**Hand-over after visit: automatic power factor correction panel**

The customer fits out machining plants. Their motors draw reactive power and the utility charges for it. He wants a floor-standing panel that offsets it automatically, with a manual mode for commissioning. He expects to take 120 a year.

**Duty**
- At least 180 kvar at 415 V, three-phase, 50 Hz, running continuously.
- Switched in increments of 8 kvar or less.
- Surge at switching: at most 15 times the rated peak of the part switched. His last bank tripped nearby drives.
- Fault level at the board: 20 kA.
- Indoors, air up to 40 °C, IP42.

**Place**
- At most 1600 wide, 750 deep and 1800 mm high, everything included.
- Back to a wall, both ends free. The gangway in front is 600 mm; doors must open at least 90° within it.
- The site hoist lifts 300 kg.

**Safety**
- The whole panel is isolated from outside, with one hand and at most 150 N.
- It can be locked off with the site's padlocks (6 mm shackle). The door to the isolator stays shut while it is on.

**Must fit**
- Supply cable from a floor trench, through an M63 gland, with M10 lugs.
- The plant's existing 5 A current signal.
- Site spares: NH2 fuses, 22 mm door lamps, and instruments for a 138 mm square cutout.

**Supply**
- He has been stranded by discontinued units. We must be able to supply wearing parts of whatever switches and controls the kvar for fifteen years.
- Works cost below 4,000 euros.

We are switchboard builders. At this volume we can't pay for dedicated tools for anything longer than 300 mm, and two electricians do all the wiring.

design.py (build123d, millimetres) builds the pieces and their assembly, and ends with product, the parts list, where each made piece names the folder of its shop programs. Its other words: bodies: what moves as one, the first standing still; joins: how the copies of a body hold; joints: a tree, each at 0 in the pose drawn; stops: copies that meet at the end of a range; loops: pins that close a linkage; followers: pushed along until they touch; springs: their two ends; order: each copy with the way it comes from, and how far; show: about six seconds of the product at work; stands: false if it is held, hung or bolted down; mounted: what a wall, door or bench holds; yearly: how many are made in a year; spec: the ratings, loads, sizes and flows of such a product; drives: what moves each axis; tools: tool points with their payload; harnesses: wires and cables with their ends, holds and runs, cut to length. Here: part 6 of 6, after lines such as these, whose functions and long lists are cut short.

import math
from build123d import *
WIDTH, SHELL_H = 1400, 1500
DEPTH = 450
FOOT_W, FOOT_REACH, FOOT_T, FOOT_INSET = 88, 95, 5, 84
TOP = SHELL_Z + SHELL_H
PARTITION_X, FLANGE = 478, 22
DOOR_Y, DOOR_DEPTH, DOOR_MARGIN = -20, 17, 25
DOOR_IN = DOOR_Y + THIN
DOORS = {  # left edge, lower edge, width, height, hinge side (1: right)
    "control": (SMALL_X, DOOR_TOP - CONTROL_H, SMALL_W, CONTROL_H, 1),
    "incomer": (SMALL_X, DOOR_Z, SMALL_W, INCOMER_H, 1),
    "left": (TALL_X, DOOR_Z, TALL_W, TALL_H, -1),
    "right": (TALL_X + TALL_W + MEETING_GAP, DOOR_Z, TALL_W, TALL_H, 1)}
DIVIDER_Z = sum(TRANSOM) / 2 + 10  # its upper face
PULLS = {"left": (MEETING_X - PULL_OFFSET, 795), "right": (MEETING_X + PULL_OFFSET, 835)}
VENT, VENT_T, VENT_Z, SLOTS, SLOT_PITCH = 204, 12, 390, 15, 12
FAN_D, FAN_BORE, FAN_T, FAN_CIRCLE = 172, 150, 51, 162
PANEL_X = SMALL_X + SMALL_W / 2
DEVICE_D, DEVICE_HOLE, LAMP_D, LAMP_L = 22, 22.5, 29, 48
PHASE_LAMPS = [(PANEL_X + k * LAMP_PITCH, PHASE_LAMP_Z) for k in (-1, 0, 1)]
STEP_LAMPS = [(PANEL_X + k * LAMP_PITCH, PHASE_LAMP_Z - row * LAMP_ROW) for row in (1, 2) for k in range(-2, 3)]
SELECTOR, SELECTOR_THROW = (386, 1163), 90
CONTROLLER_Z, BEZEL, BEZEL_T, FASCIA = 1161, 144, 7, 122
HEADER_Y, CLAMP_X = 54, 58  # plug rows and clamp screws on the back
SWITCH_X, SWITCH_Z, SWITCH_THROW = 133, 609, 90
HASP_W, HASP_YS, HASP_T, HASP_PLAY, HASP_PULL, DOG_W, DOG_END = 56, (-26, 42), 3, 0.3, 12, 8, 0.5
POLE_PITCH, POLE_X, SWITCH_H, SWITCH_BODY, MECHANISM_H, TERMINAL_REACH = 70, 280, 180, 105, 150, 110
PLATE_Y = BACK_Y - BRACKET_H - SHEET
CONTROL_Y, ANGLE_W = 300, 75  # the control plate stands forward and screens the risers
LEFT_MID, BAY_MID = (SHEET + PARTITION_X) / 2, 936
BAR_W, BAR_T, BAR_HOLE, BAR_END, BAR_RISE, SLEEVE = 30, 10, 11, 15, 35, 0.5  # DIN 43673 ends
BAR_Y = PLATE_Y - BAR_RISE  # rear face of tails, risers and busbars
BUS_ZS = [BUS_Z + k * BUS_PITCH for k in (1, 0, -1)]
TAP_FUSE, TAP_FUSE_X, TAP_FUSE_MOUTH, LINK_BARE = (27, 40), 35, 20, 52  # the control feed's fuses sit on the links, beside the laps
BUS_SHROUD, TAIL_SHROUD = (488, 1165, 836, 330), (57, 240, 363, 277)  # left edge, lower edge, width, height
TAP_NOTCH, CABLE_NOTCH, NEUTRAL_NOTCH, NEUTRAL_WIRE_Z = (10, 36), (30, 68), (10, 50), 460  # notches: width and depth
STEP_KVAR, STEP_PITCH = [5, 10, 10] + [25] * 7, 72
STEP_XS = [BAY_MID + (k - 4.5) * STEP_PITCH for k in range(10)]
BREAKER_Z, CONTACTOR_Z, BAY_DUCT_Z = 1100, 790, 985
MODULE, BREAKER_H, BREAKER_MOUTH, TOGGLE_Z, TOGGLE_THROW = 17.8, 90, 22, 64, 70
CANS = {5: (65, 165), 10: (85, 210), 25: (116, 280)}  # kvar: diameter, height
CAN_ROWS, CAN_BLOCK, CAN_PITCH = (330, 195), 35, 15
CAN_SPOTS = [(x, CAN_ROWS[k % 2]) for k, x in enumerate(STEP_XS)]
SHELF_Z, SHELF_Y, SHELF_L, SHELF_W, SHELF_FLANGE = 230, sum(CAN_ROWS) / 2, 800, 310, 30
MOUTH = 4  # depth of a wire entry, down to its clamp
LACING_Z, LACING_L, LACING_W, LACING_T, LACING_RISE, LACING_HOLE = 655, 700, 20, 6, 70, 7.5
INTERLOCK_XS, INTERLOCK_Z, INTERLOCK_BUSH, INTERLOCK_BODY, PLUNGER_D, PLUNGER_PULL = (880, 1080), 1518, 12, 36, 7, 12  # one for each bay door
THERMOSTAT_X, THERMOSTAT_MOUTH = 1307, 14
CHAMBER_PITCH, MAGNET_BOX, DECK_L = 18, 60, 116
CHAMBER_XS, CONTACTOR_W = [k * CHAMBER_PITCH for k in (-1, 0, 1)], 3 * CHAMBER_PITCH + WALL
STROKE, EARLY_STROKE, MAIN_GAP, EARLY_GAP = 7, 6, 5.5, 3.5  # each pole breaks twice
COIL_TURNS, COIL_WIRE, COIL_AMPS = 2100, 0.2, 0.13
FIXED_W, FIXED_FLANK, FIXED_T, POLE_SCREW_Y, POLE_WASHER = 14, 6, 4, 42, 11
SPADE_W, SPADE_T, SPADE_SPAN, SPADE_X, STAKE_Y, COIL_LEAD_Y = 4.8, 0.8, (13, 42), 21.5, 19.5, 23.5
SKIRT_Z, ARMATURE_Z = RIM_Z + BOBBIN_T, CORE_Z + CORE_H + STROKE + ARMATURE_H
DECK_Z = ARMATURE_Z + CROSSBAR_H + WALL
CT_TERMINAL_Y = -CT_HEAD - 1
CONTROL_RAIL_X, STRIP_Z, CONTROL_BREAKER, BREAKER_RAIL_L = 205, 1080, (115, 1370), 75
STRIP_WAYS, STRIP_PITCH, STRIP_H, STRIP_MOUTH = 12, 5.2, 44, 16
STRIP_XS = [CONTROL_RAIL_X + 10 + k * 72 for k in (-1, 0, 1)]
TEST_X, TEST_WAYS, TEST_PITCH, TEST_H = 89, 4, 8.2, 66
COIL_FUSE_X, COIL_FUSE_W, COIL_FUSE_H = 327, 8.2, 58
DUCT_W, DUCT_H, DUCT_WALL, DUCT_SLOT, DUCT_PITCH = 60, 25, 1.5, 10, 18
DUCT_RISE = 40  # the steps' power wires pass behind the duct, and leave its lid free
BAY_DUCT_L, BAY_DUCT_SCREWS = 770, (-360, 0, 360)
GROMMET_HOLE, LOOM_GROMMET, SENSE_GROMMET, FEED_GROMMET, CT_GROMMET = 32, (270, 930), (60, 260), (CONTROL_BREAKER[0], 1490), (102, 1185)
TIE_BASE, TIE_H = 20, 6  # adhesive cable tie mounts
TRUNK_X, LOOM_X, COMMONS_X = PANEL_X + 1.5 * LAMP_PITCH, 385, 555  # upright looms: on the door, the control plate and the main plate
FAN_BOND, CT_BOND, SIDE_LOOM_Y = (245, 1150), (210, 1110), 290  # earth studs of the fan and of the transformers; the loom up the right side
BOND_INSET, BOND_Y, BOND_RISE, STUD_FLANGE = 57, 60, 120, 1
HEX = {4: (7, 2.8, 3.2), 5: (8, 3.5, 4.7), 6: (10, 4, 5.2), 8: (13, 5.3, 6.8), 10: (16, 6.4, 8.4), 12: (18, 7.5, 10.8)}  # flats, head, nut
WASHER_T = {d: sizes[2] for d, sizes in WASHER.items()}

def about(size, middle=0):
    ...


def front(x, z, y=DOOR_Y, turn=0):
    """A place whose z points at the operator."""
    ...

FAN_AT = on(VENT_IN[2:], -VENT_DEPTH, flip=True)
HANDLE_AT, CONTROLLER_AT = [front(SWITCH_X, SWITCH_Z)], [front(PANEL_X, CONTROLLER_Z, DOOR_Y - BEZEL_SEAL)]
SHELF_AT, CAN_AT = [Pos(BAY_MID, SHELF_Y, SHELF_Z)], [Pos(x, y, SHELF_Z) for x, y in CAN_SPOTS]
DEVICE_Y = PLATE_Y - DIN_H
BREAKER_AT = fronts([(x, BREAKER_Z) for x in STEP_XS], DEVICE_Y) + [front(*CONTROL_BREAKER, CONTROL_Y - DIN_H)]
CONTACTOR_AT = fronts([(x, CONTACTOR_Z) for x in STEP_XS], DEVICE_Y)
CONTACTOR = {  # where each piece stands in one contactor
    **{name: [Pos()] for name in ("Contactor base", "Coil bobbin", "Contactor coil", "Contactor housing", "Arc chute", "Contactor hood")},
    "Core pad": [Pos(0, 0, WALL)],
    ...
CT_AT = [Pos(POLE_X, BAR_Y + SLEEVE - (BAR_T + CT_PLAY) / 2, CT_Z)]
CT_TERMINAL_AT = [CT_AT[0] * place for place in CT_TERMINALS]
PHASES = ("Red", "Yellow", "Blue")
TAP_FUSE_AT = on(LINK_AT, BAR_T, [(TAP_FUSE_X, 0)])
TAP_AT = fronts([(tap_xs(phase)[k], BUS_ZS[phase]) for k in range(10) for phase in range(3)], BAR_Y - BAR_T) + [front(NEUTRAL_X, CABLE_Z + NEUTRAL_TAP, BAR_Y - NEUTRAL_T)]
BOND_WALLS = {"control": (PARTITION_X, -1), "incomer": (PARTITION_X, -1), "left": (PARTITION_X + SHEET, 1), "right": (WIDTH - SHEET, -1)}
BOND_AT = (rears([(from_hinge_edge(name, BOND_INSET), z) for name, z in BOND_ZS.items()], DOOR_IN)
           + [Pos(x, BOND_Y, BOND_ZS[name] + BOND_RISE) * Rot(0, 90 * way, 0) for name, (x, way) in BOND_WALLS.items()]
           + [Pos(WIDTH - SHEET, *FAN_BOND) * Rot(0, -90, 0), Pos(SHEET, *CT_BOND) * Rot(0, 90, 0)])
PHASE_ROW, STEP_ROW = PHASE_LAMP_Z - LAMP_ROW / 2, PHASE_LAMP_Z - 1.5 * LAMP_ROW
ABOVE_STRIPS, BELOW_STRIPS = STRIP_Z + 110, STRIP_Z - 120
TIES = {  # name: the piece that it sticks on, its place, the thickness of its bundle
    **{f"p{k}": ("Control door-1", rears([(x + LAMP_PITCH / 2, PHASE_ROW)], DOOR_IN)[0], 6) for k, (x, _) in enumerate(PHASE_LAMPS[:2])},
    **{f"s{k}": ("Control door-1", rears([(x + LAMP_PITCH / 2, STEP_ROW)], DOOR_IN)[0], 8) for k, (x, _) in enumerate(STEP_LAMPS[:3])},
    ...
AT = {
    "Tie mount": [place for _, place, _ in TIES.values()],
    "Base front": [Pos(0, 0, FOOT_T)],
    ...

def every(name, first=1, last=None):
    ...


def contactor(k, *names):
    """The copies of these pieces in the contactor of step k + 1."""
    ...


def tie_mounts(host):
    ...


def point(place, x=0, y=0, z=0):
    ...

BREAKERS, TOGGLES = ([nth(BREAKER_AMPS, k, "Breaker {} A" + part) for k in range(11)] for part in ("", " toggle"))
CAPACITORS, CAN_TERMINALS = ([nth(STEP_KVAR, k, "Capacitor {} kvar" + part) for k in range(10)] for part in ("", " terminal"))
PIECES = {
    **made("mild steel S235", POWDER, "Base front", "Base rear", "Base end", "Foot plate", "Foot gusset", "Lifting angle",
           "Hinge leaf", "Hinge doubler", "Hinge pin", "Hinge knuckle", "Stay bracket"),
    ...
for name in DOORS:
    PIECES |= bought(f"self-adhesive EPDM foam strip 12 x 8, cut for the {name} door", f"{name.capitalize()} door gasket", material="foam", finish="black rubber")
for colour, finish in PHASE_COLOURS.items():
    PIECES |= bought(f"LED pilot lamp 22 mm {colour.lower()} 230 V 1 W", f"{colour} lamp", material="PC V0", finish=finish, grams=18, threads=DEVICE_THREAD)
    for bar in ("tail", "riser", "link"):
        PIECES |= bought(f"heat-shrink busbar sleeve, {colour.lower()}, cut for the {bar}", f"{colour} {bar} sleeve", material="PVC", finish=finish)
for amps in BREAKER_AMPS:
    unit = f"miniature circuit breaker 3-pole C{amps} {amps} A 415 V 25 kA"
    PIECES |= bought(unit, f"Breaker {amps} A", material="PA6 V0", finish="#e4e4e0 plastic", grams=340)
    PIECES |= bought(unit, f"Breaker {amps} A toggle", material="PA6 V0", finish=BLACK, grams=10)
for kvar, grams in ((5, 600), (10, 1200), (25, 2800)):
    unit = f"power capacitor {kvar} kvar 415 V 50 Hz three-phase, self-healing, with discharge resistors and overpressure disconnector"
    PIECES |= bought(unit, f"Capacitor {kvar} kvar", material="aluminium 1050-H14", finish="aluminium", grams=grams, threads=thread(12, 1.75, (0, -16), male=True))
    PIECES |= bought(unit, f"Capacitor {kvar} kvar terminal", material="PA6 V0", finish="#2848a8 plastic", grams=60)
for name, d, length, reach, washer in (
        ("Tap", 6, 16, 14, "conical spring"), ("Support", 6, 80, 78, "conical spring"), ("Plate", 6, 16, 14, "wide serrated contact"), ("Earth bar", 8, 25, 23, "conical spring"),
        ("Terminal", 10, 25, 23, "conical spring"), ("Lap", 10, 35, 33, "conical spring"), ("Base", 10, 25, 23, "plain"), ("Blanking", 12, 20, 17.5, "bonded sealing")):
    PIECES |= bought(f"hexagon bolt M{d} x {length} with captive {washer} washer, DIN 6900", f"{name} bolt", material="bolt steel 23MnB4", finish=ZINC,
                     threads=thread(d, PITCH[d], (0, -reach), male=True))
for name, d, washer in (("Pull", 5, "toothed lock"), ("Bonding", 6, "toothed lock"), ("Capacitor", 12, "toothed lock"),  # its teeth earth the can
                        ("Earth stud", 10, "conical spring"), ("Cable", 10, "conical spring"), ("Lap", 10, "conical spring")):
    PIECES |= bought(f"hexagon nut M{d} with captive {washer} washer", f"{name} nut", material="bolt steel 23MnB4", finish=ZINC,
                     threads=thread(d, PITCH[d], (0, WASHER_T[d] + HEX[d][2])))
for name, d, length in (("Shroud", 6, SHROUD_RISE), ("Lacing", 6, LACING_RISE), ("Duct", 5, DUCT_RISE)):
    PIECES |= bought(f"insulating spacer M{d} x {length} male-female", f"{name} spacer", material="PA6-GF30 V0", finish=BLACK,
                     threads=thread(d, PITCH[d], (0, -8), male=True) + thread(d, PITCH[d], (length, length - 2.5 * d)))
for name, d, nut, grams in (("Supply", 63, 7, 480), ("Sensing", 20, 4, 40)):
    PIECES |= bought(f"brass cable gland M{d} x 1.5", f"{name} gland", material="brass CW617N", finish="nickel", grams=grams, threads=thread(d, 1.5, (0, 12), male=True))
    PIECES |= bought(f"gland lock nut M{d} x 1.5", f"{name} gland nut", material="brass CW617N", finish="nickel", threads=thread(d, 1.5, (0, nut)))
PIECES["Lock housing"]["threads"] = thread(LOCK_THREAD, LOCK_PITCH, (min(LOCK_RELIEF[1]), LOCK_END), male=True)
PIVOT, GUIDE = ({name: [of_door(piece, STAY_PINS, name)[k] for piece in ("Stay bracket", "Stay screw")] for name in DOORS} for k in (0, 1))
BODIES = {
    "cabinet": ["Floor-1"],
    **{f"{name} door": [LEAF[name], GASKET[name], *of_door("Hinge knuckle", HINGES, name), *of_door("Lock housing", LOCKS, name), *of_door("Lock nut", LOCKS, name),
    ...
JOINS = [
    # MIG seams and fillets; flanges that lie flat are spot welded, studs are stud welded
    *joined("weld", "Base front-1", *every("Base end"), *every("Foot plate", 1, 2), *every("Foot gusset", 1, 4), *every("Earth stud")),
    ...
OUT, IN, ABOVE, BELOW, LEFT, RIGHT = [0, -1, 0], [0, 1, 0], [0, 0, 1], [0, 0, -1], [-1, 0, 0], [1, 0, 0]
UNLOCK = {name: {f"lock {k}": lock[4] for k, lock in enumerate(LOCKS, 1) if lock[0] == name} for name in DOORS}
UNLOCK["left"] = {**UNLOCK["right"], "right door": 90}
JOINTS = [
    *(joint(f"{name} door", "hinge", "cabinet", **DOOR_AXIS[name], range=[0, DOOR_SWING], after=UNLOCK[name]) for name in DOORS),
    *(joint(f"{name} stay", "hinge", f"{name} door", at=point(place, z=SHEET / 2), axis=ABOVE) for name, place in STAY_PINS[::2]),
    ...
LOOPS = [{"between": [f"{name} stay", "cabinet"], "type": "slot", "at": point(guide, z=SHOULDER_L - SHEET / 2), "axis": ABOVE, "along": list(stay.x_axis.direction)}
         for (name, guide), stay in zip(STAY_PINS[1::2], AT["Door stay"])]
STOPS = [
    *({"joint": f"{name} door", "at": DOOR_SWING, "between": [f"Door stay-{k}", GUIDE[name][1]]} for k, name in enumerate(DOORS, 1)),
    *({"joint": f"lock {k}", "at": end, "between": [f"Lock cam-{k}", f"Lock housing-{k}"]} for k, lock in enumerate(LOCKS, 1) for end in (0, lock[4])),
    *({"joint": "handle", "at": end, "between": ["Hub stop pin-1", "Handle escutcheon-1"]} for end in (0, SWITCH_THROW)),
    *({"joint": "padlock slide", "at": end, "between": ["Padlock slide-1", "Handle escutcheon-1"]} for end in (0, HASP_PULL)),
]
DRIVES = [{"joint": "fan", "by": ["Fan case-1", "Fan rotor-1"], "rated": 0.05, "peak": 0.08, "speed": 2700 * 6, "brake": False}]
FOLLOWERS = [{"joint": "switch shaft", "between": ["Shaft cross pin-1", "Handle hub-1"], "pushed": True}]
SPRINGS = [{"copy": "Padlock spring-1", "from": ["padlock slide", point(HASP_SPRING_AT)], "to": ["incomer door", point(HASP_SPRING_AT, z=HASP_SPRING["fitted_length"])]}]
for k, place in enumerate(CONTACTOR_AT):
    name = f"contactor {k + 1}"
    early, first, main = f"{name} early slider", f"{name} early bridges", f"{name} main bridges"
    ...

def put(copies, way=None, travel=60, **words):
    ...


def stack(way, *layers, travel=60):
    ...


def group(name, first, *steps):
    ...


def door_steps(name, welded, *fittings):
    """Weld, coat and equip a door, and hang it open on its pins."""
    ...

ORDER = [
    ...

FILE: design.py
    *door_steps("incomer", [],
                group("hub", "Handle hub-1", *stack(IN, "Hub stop pin-1", "Hub O-ring-1")),
                group("handle", "Handle escutcheon-1", *stack(OUT, "Handle dial-1", "@hub"), *stack(IN, "Hub circlip-1", "Padlock slide-1", "Padlock spring-1"),
                      *stack(OUT, "Handle lever-1", every("Lever screw"))),
                *stack(OUT, "@handle", "Danger plate-1"), *stack(IN, "Interlock plate-1", every("Escutcheon screw"))),
    *door_steps("control", [],
                group("display board", "Display board-1", put(["Display-1", *every("Amber key"), *every("White key"), "Enter key-1"], OUT), put("Board header-1", IN)),
                group("relay board", "Relay board-1", put("Board socket-1", OUT)),
                group("controller", "Controller bezel-1", *stack(OUT, "Display window-1", every("Light pipe")),
                      *stack(IN, every("Bezel insert"), "@display board", every("Board spacer"), "@relay board", "Controller case-1", every("Case screw"), "Bezel gasket-1")),
                *stack(OUT, "@controller", [*(f"{colour} lamp-1" for colour in PHASES), *every("Step lamp")], ["Selector body-1", "Selector knob-1"],
                       [*every("Step legend"), "Controller legend-1", "Selector legend-1"], travel=80),
                *stack(IN, "Controller clamp-1", every("Clamp screw"), every("Ring nut"), tie_mounts("Control door-1"), travel=80)),
    put([screw for _, screw in GUIDE.values()], BELOW, 20),  # with the doors open
    put(every("Blanking bolt"), ABOVE),  # in place of the eye bolts, once the panel stands
]

# ---------------------------------------------------------------- wiring
# Supply: 415 V, 250 A from the plant's board, by the installer's cable through the M63 gland to the tails and neutral link,
#   then switch-fuse, risers, links and busbars.
# Each step: busbar taps of 16 mm2, which the main fuses guard; then breaker, contactor and capacitor, 16 mm2 for 35 A, 6 mm2 for 14 A, 4 mm2 for 7 A.
# Control: 240 V, under 2 A, from 10 A fuses on the links through the 6 A breaker to strip X1 (R, Y, B, N; 9 and 10 feed the bay).
# Current transformers: on the shorting terminals X4, each S2 earthed. The installer brings the plant's pair through the M20 gland to X4.1 and X4.2.
# Door loom: X1 to the phase lamps; X4 and X2.11 to the controller; the 2 A coil fuse to its ten relays, and these to X2;
#   X3 to the step lamps; selector to the mode input.
# Bay loom: X2 to the coils; auxiliary contacts to X3; X1 through the thermostat to the fan; X1 through both door switches in series
#   to X2.11 and the coil fuse. Either bay door so drops every step and switches the controller off. It starts again with all relays open,
#   waits out the cans' discharge, and calls one step at a time. It never closes more than 180 kvar, in manual mode too.
LINES = (("R", "red"), ("Y", "yellow"), ("B", "blue"))
STEP_WIRES = {5: ("4 mm2", 10), 10: ("6 mm2", 11), 25: ("16 mm2", 16)}  # kvar: section, and the thickness of three in a bundle
CAN_LEADS = [225, 255, 180, 210, 110, 210, 110, 210, 110, 210]  # cut slack, so that a lid can rise
BOND_LEADS = {"control": 340, "incomer": 310, "left": 400, "right": 380}


def end(copy, by, at, out, **words):
    return {"on": copy, "by": by, "at": list(at), "out": out, **words}


def clamps(copy, place, xs, y, z, out):
    """Ferrules in a row of screw terminals, numbered from 1."""
    pins = xs if isinstance(xs, dict) else dict(enumerate(xs, 1))
    middle = (min(pins.values()) + max(pins.values())) / 2
    place = Pos(*(-MOUTH * v for v in out)) * place
    return end(copy, "ferrule", point(place, middle, y, z), out, row=RIGHT, pins={str(pin): point(place, x, y, z) for pin, x in pins.items()})


def ties(*names):
    holds = {}
    for name in names:
        _, place, bundle = TIES[name]
        along = [round(b - a) for a, b in zip(point(place), point(place, 1))]
        holds[name] = {"tie": f"Tie mount-{list(TIES).index(name) + 1}", "at": point(place, z=TIE_H + bundle / 2 + 0.5), "along": along}
    return holds


def run(start, length, *way, **words):
    return {"via": [start, length, *way], **words}


def dressed(*way, **words):
    """Wires bent by hand from an end or hold through points and further holds, and cut to fit."""
    return {"via": [item for spot in way for item in ([spot, 0] if isinstance(spot, str) else [spot])][:-1], "dressed": True, **words}


def step_harnesses(k):
    kvar, x = STEP_KVAR[k], STEP_XS[k]
    lugs = [end(screw, "ring M5", point(place), ABOVE if n < 3 else BELOW, row=OUT) for n, (screw, place) in enumerate(zip(contactor(k, "Pole screw"), AT["Pole screw"][6 * k:]))]
    (size, bundle), amps = STEP_WIRES[kvar], round(1.39 * kvar, 1)
    tie = {"tie": "Lacing bar-1", "at": [x, PLATE_Y - LACING_RISE - LACING_T - bundle / 2 - 0.5, LACING_Z], "along": BELOW}
    bight = [x, (tie["at"][1] + CAN_SPOTS[k][1]) / 2 - 25, (LACING_Z + SHELF_Z + CANS[kvar][1]) / 2 + CAN_BLOCK]
    ends, runs, wires = {}, [], []

    def past_hood(n, side):
        return point(CONTACTOR_AT[k], CHAMBER_XS[n], side * (DECK_L / 2 + 16), DECK_Z + FIXED_T + 4)

    for n, (line, colour) in enumerate(LINES):
        dx, tap = (n - 1) * MODULE, 3 * k + n
        ends |= {f"tap {line}": end(f"Tap bolt-{tap + 1}", "ring M6", point(TAP_AT[tap]), BELOW, row=OUT),
                 f"in {line}": clamps(BREAKERS[k], BREAKER_AT[k], [dx], BREAKER_H / 2, BREAKER_MOUTH, ABOVE),
                 f"out {line}": clamps(BREAKERS[k], BREAKER_AT[k], [dx], -BREAKER_H / 2, BREAKER_MOUTH, BELOW),
                 f"pole {line}": lugs[n]}
        over_bars = [[x + dx, BAR_Y - BAR_T - 20, z] for z in (BUS_ZS[n] - 45, BUS_ZS[2] - 20)] * (n < 2)
        behind_duct = [x + dx, DEVICE_Y - BREAKER_MOUTH, BAY_DUCT_Z - DUCT_W / 2 - 15]
        runs += [dressed(f"tap {line}", *over_bars, f"in {line}"), dressed(f"out {line}", behind_duct, past_hood(n, 1), f"pole {line}")]
        wires += [[line, f"tap {line}.1", f"in {line}.1", f"16 mm2 {colour} 600 V", amps], [f"{line}{k + 1}", f"out {line}.1", f"pole {line}.1", f"{size} {colour} 600 V", amps]]
    leads = {**{line: lug for (line, _), lug in zip(LINES, lugs[3:])},
             "can": clamps(CAN_TERMINALS[k], CAN_AT[k], (-CAN_PITCH, 0, CAN_PITCH), 0, CANS[kvar][1] + CAN_BLOCK, ABOVE)}
    return [{"name": f"Step {k + 1} feed", "after": "Thermostat-1", "ends": ends, "runs": runs, "wires": wires},
            {"name": f"Step {k + 1} capacitor", "after": "Capacitor nut-1", "ends": leads, "holds": {"tie": tie},
             "runs": [*(dressed(line, past_hood(n, -1), "tie") for n, (line, _) in enumerate(LINES)), run("tie", CAN_LEADS[k], bight, "can", cover="ties")],
             "wires": [[f"C{line}{k + 1}", f"{line}.1", f"can.{n}", f"{size} {colour} 600 V", amps] for n, (line, colour) in enumerate(LINES, 1)]}]


def strip_end(k, side, ways):
    xs = {way: (way - (STRIP_WAYS + 1) / 2) * STRIP_PITCH for way in ways}
    return clamps(f"Terminal strip-{k}", AT["Terminal strip"][k - 1], xs, side * STRIP_H / 2, STRIP_MOUTH, [0, 0, side])


def test_end(side, ways):
    xs = {way: (way - (TEST_WAYS + 1) / 2) * TEST_PITCH for way in ways}
    return clamps("Test terminal-1", AT["Test terminal"][0], xs, side * TEST_H / 2, STRIP_MOUTH, [0, 0, side])


def fuse_end(side):
    return clamps("Coil fuse-1", AT["Coil fuse"][0], [0], side * COIL_FUSE_H / 2, STRIP_MOUTH, [0, 0, side])


def through_plate(grommet):
    """Two points of a wire that comes forward through the control plate."""
    return [[grommet[0], CONTROL_Y + dy, grommet[1]] for dy in (24, -24)]


def looped(net, pins, kind, amps):
    """One net carried on from terminal to terminal in twin ferrules."""
    return [[net, a, b, kind, amps] for a, b in zip(pins, pins[1:])]


def door_bond(name):
    k = list(DOORS).index(name)
    door, wall = point(BOND_AT[k], z=STUD_FLANGE), point(BOND_AT[k + 4], z=STUD_FLANGE)
    bight = [door[0] - DOORS[name][4] * 35, BOND_Y / 2, door[2] - 30]
    return {"name": f"{name.capitalize()} door bond",
            "ends": {"door": end(f"Bonding stud-{k + 1}", "ring M6", door, BELOW, row=IN),
                     "wall": end(f"Bonding stud-{k + 5}", "ring M6", wall, BELOW, row=[BOND_WALLS[name][1], 0, 0])},
            "runs": [run("door", BOND_LEADS[name], bight, "wall")], "wires": [["PE", "door.1", "wall.1", "4 mm2 green-yellow flex"]]}


SIGNAL, NEUTRAL, LIVE, SECONDARY = "0.75 mm2 grey flex", "0.75 mm2 black flex", "0.75 mm2 red flex", "2.5 mm2 grey flex"
BRAID, SLEEVING = "grey braid", "grey sleeve"  # looms; thin runs along the walls and past the bars
POLES = (-MODULE, 0, MODULE)
CONTROL_FEED = {  # connected through the control plate's hatch
    "name": "Control feed", "after": "Control plate screw-1",
    "ends": {**{f"fuse {line}": clamps(f"Tap fuse-{n + 1}", TAP_FUSE_AT[n], [0], TAP_FUSE[1] / 2, TAP_FUSE_MOUTH, ABOVE) for n, (line, _) in enumerate(LINES)},
             "in": clamps(BREAKERS[10], BREAKER_AT[10], POLES, BREAKER_H / 2, BREAKER_MOUTH, ABOVE)},
    "holds": ties("feed1"),
    "runs": [*(dressed(f"fuse {line}", [*point(place, z=TAP_FUSE_MOUTH)[:2], FEED_GROMMET[1] - 20], "feed1") for (line, _), place in zip(LINES, TAP_FUSE_AT)),
             dressed("feed1", *through_plate(FEED_GROMMET), "in", cover=SLEEVING)],
    "wires": [[f"fused {line}", f"fuse {line}.1", f"in.{n}", f"2.5 mm2 {colour} 600 V", 1.8] for n, (line, colour) in enumerate(LINES, 1)]}

CONTROL_SUPPLY = {
    "name": "Control supply", "after": "Control plate screw-1",
    "ends": {"out": clamps(BREAKERS[10], BREAKER_AT[10], POLES, -BREAKER_H / 2, BREAKER_MOUTH, BELOW),
             "neutral": end("Tap bolt-31", "ring M6", point(TAP_AT[30]), LEFT, row=OUT),
             "X1": strip_end(1, 1, (1, 2, 3, 4, 9, 10))},
    "holds": ties("feed2", "wall1", "wall2", "wall3"),
    "runs": [dressed("out", "feed2", cover=BRAID), dressed("feed2", "X1"),
             dressed("neutral", *([x, BAR_Y - BAR_T, NEUTRAL_WIRE_Z] for x in reversed(about(56, TAIL_SHROUD[0]))), "wall1", [*SENSE_GROMMET, DIVIDER_Z], "wall2", "wall3",
                     [75, CONTROL_Y - 25, ABOVE_STRIPS + 60], "feed2", cover=SLEEVING)],
    "wires": [*([f"control {line}", f"out.{n}", f"X1.{n}", f"1.5 mm2 {colour} 600 V", 1] for n, (line, colour) in enumerate(LINES, 1)),
              ["control R", "out.1", "X1.9", "1.5 mm2 red 600 V", 1.8], *(["N", "neutral.1", way, "1.5 mm2 black 600 V", 1.5] for way in ("X1.4", "X1.10"))]}

CT_LEADS = {
    "name": "Transformer leads", "after": "Control plate screw-1",
    "ends": {**{f"S{n}": end(f"Transformer screw-{n}", "ring M4", point(place), BELOW, row=OUT) for n, place in enumerate(CT_TERMINAL_AT, 1)},
             "earth": end("Bonding stud-10", "ring M6", point(BOND_AT[9], z=STUD_FLANGE), ABOVE, row=RIGHT), "X4": test_end(1, (2, 3, 4))},
    "holds": {"pair": {"at": point(CT_AT[0], 0, CT_TERMINAL_Y - 2, -50), "along": BELOW},
              "test": {"at": point(AT["Test terminal"][0], TEST_PITCH / 2, TEST_H / 2 + 40, STRIP_MOUTH), "along": BELOW}},
    "runs": [dressed("S1", "pair"), dressed("S2", "pair"), dressed("pair", [POLE_X, CONTROL_Y + 24, CT_GROMMET[1]], *through_plate(CT_GROMMET), "test", cover=SLEEVING),
             dressed("earth", [TEST_X / 2, CT_BOND[0] + 20, CT_GROMMET[1]], "test"), dressed("test", "X4")],
    "wires": [["bank S1", "S1.1", "X4.3", SECONDARY, 3.5], ["bank S2", "S2.1", "X4.4", SECONDARY, 3.5],
              *([f"PE>{name} S2", "earth.1", way, "2.5 mm2 green-yellow flex"] for name, way in (("plant", "X4.2"), ("bank", "X4.4")))]}

DUCT_Y, STEPS = PLATE_Y - DUCT_RISE - DUCT_H / 2, range(1, 11)
SPADES = {"A1": "g{left}", "A2": "c{left}", "14": "g{right}", "13": "c{right}"}  # each tab's breakout, in the gap left or right of its contactor
GAP_XS = [STEP_XS[0] + (k - 0.5) * STEP_PITCH for k in range(11)]
SPADE_Y, FORK_Z, COMMONS_Z = DEVICE_Y - SKIRT_Z, CONTACTOR_Z + 115, CONTACTOR_Z - 90


def control_spades(k):
    return [(f"K{k} {mark}", end(tab, "spade 4.8", point(CONTACTOR_AT[k - 1] * place, 0, SPADE_SPAN[1], SPADE_T / 2), out, row=RIGHT))
            for mark, tab, place, out in zip(SPADES, contactor(k - 1, "Control tab"), CONTACTOR["Control tab"], (ABOVE, BELOW) * 2)]


BAY_LOOM = {
    "name": "Bay loom", "after": "Vent screw-9",
    "ends": {**{name: spade for k in STEPS for name, spade in control_spades(k)},
             **{f"{name} door": clamps(copy, place, about(9), 0, -INTERLOCK_BODY, IN) for name, copy, place in zip(PULLS, every("Door switch"), AT["Door switch"])},
             "thermostat": clamps("Thermostat-1", AT["Thermostat"][0], about(9), -30, THERMOSTAT_MOUTH, BELOW),
             "fan": end("Fan case-1", "lead", point(FAN_AT[0], -(FAN_BORE + 5) / 2, 0, FAN_T / 2), IN, row=ABOVE, pitch=3),
             "earth": end("Bonding stud-9", "ring M6", point(BOND_AT[8], z=STUD_FLANGE), ABOVE, row=LEFT),
             "X1": strip_end(1, -1, (9, 10)), "X2": strip_end(2, 1, [*STEPS, 11]), "X3": strip_end(3, 1, STEPS), "fuse": fuse_end(1)},
    "holds": {**ties("bay1", "bay2", "bay3", "commons", "fan1", "fan2", "eave", "roof1", "roof2"),
              **{f"d{k}": {"at": [x - DUCT_PITCH, DUCT_Y, BAY_DUCT_Z], "along": RIGHT} for k, x in enumerate(GAP_XS)},
              **{f"g{k}": {"at": [x, DUCT_Y, FORK_Z], "along": BELOW} for k, x in enumerate(GAP_XS[:-1])},
              **{f"c{k}": {"at": [x, SPADE_Y, COMMONS_Z], "along": RIGHT} for k, x in enumerate(GAP_XS)}},
    "runs": [dressed("bay3", "X3", cover=BRAID), dressed("bay3", [STRIP_XS[1] + 25, CONTROL_Y - 18, ABOVE_STRIPS], "X2", cover=BRAID), dressed("bay3", "fuse"),
             dressed("bay1", *([x, CONTROL_Y - 45, STRIP_Z - 50] for x in (LOOM_X - 30, STRIP_XS[0] + 40)), "X1", cover=BRAID),
             dressed("bay3", "bay2", "bay1", [PARTITION_X - 25, *LOOM_GROMMET], [PARTITION_X + 30, *LOOM_GROMMET], [PARTITION_X + 30, DUCT_Y, BAY_DUCT_Z], "d0", cover=BRAID),
             dressed(*(f"d{k}" for k in range(11)), **{"in": "Wire duct-1"}),
             *(dressed(f"d{k}", [x, DUCT_Y, BAY_DUCT_Z - DUCT_W / 4], *([f"g{k}"] if k < 10 else [[x, DUCT_Y, FORK_Z], "K10 14"])) for k, x in enumerate(GAP_XS)),
             dressed("g0", "commons", [COMMONS_X, SPADE_Y, CONTACTOR_Z], [COMMONS_X, SPADE_Y, COMMONS_Z], *(f"c{k}" for k in range(11)), cover=SLEEVING),
             *(dressed(breakout.format(left=k - 1, right=k), f"K{k} {mark}") for k in STEPS for mark, breakout in SPADES.items() if (k, mark) != (10, "14")),
             dressed("d10", [GAP_XS[-1], DUCT_Y, BAY_DUCT_Z + DUCT_W / 2], "thermostat", cover=SLEEVING),
             dressed("d10", [BAY_MID + BAY_DUCT_L / 2 + 20, DUCT_Y, BAY_DUCT_Z], "fan2", "fan1", "fan", cover=SLEEVING), dressed("earth", "fan1"),
             dressed("fan1", "eave", [WIDTH - 12, SIDE_LOOM_Y, TOP - 12], "roof2", [sum(INTERLOCK_XS) / 2 + 20, 240, TOP - 12], "roof1", cover=SLEEVING),
             *(dressed("roof1", point(place, z=-INTERLOCK_BODY - 60), f"{name} door", cover=SLEEVING) for name, place in zip(PULLS, AT["Door switch"]))],
    "wires": [*(wire for k in STEPS for wire in ([f"coil {k}", f"X2.{k}", f"K{k} A1.1", SIGNAL, COIL_AMPS], [f"lamp {k}", f"K{k} 14.1", f"X3.{k}", SIGNAL, 0.02])),
              *looped("N", ["X1.10", *(f"K{k} A2.1" for k in STEPS)], NEUTRAL, 1.3), ["N", "X1.10", "fan.2", NEUTRAL, 0.2],
              *looped("control R", ["X1.9", *(f"K{k} 13.1" for k in STEPS)], LIVE, 0.2), *looped("control R", ["X1.9", "thermostat.1", "right door.1"], LIVE, 1.6),
              ["right shut", "right door.2", "left door.1", LIVE, 1.4], *looped("bay shut", ["left door.2", "X2.11", "fuse.1"], LIVE, 1.4),
              ["fan", "thermostat.2", "fan.1", LIVE, 0.2], ["PE", "earth.1", "fan.3", "0.75 mm2 green-yellow flex"]]}

DOOR_DEVICES = {**{f"H{line}": (f"{colour} lamp-1", spot) for (line, _), colour, spot in zip(LINES, PHASES, PHASE_LAMPS)},
                **{f"H{k}": (f"Step lamp-{k}", spot) for k, spot in enumerate(STEP_LAMPS, 1)}, "mode": ("Selector body-1", SELECTOR)}
DEVICE_TIES = ["p0", "p1", "t0", "s0", "s1", "s2", "t0", "t0", "s0", "s1", "s2", "t1", "t1", "t2"]

def device_tail(name, tie):
    """From a door device's terminals over its side, down to the door and into the loom."""
    (x, z), (u, y, v) = DOOR_DEVICES[name][1], ties(tie)[tie]["at"]
    u, v = (u, v + (-24 if name == "mode" else 24)) if tie.startswith("t") else (u - 24, v)
    top = DOOR_Y + LAMP_L + 25
    return dressed(name, [x, top, z], [u, top, v], [u, y, v], tie)


DOOR_LOOM = {
    "name": "Door loom",
    "ends": {"X1": strip_end(1, -1, range(1, 5)), "X2": strip_end(2, -1, [*STEPS, 11]), "X3": strip_end(3, -1, STEPS), "X4": test_end(-1, range(1, 5)), "fuse": fuse_end(-1),
             **{name: clamps(copy, front(*spot), about(9), 0, -LAMP_L, IN) for name, (copy, spot) in DOOR_DEVICES.items()},
             **{name: {"board": "Relay board-1", "ref": ref, "out": IN} for name, ref in (("inputs", "J1"), ("relays", "J2"))}},
    "holds": ties("p0", "p1", "s0", "s1", "s2", "t0", "t1", "t2", "t3", "sill", "rise", "low"),
    "runs": [*(device_tail(name, tie) for name, tie in zip(DOOR_DEVICES, DEVICE_TIES)),
             dressed("p0", "p1", [TRUNK_X, DOOR_IN + 10, PHASE_ROW], "t0", "t1", "t2", "t3", cover=BRAID),
             dressed("s0", "s1", "s2", [TRUNK_X - 15, DOOR_IN + 14, STEP_ROW - 10], "t1", cover=BRAID),
             *(dressed(plug, [PANEL_X, 70, z], [TRUNK_X - 10, 70, z], tie, cover=BRAID) for plug, z, tie in zip(("relays", "inputs"), about(2 * HEADER_Y, CONTROLLER_Z), ("t3", "t2"))),
             run("t3", 440, [TRUNK_X - 50, 40, DIVIDER_Z + 80], "sill", cover="grey spiral"),
             *(dressed(*way, cover=BRAID) for way in (("sill", "rise", "low", "X1"), ("low", "X4"), ("rise", "X2"), ("rise", "X3"))), dressed("rise", "fuse")],
    "wires": [*(wire for k in STEPS for wire in ([f"OUT{k}>coil {k}", f"relays.{k + 1}", f"X2.{k}", SIGNAL, COIL_AMPS], [f"lamp {k}", f"X3.{k}", f"H{k}.1", SIGNAL, 0.02])),
              ["COMMON", "fuse.1", "relays.1", LIVE, 1.3], ["bay shut>L", "X2.11", "inputs.10", LIVE, 0.1], ["control R", "X1.1", "HR.1", LIVE, 0.02],
              ["control Y", "X1.2", "HY.1", "0.75 mm2 yellow flex", 0.02], ["control B", "X1.3", "HB.1", "0.75 mm2 blue flex", 0.02],
              *looped("N", ["X1.4", "inputs.9", *(f"H{k}.2" for k in (10, 9, 8, 7, 6, 1, 2, 3, 4, 5, "Y", "B", "R"))], NEUTRAL, 0.3),
              *([net, f"X4.{1 + n}", f"inputs.{7 - n}", SECONDARY, 5] for n, net in enumerate(("plant S1", "plant S2", "bank S1", "bank S2"))),
              ["SELECTOR", "inputs.2", "mode.1", SIGNAL, 0.01], ["GND", "inputs.1", "mode.2", SIGNAL, 0.01]]}

HARNESSES = [*(harness for k in range(10) for harness in step_harnesses(k)), CONTROL_FEED, CONTROL_SUPPLY, CT_LEADS, BAY_LOOM, DOOR_LOOM, *map(door_bond, DOORS)]


def closing(steps, carrier, slider):
    return {name: travel for k in steps for name, travel in ((f"contactor {k}", carrier), (f"contactor {k} early slider", slider))}


product = {
    "name": "APFC capacitor bank panel, 180 kvar, 415 V",
    "yearly": 120,
    "pieces": PIECES,
    "bodies": BODIES,
    "joins": JOINS,
    "joints": JOINTS,
    "loops": LOOPS,
    "stops": STOPS,
    "followers": FOLLOWERS,
    "springs": SPRINGS,
    "drives": DRIVES,
    "tools": [{"on": "Capacitor shelf-1", "at": point(SHELF_AT[0]), "payload_kg": 25}],
    "stands": False,  # anchored to the floor through its four feet
    "mounted": every("Foot plate"),
    "harnesses": HARNESSES,
    "order": ORDER,
    "show": [
        {"move": {**UNLOCK["right"], **UNLOCK["control"], "selector": SELECTOR_THROW}, "seconds": 0.6},
        {"move": {"right door": 100, "padlock slide": HASP_PULL}, "seconds": 1.2},
        {"move": {"left door": 78, "control door": 70, "padlock slide": 0}, "seconds": 1.2},
        {"move": {"left door switch": PLUNGER_PULL, "right door switch": PLUNGER_PULL, "handle": SWITCH_THROW}, "seconds": 1},
        *(scene for turned, steps in ((0, STEPS[:5]), (720, STEPS[5:])) for scene in (
            {"move": {"fan": turned + 540, **closing(steps, EARLY_STROKE, EARLY_STROKE)}, "light": True, "seconds": 0.75, "steady": True},
            {"move": {"fan": turned + 720, **closing(steps, STROKE, 0)}, "light": True, "seconds": 0.25, "steady": True})),
    ],
    "spec": {
        "volts": 415, "amps": 250, "hz": 50, "ka": 25, "bil_kv": 6, "watts_lost": 400, "cooling": "AF", "ip": "IP42",
        "grams": 260000,
        "size": [WIDTH + VENT_T, DEPTH + 2 * FOOT_REACH, TOP + WASHER_T[12] + HEX[12][1]],
        "swap": {"pull": OUT, "grip": "Main fuse-1", "release": "handle", "live": False, "tools": True},
        "hot": dict.fromkeys(every("Damping resistor"), 90),  # just after a step has closed
        "loads": [{"joint": "handle", "newton_metres": 25}],
        "mates": [["Step rail-1", "DIN rail"], ["Breaker 63 A-1", "DIN foot"], ["Contactor base-4", "DIN foot"], ["Main fuse-1", "NH2 fuse"],
                  ["Control door-1", "cutout 144"], ["Controller bezel-1", "meter 144", point(CONTROLLER_AT[0]), OUT],
                  ["Control door-1", "22 mm hole", point(AT["Step lamp"][0]), OUT],
                  ["Step lamp-1", "22 mm device"], ["Cable tail-1", "bar end 30"], ["Cable bolt-1", "stud M10"], ["Earth stud-1", "stud M10"],
                  ["Gland plate-1", "gland hole M63"], ["Gland plate-1", "gland hole M20"], ["Transformer body-1", "CT window 30"]],
    },
}
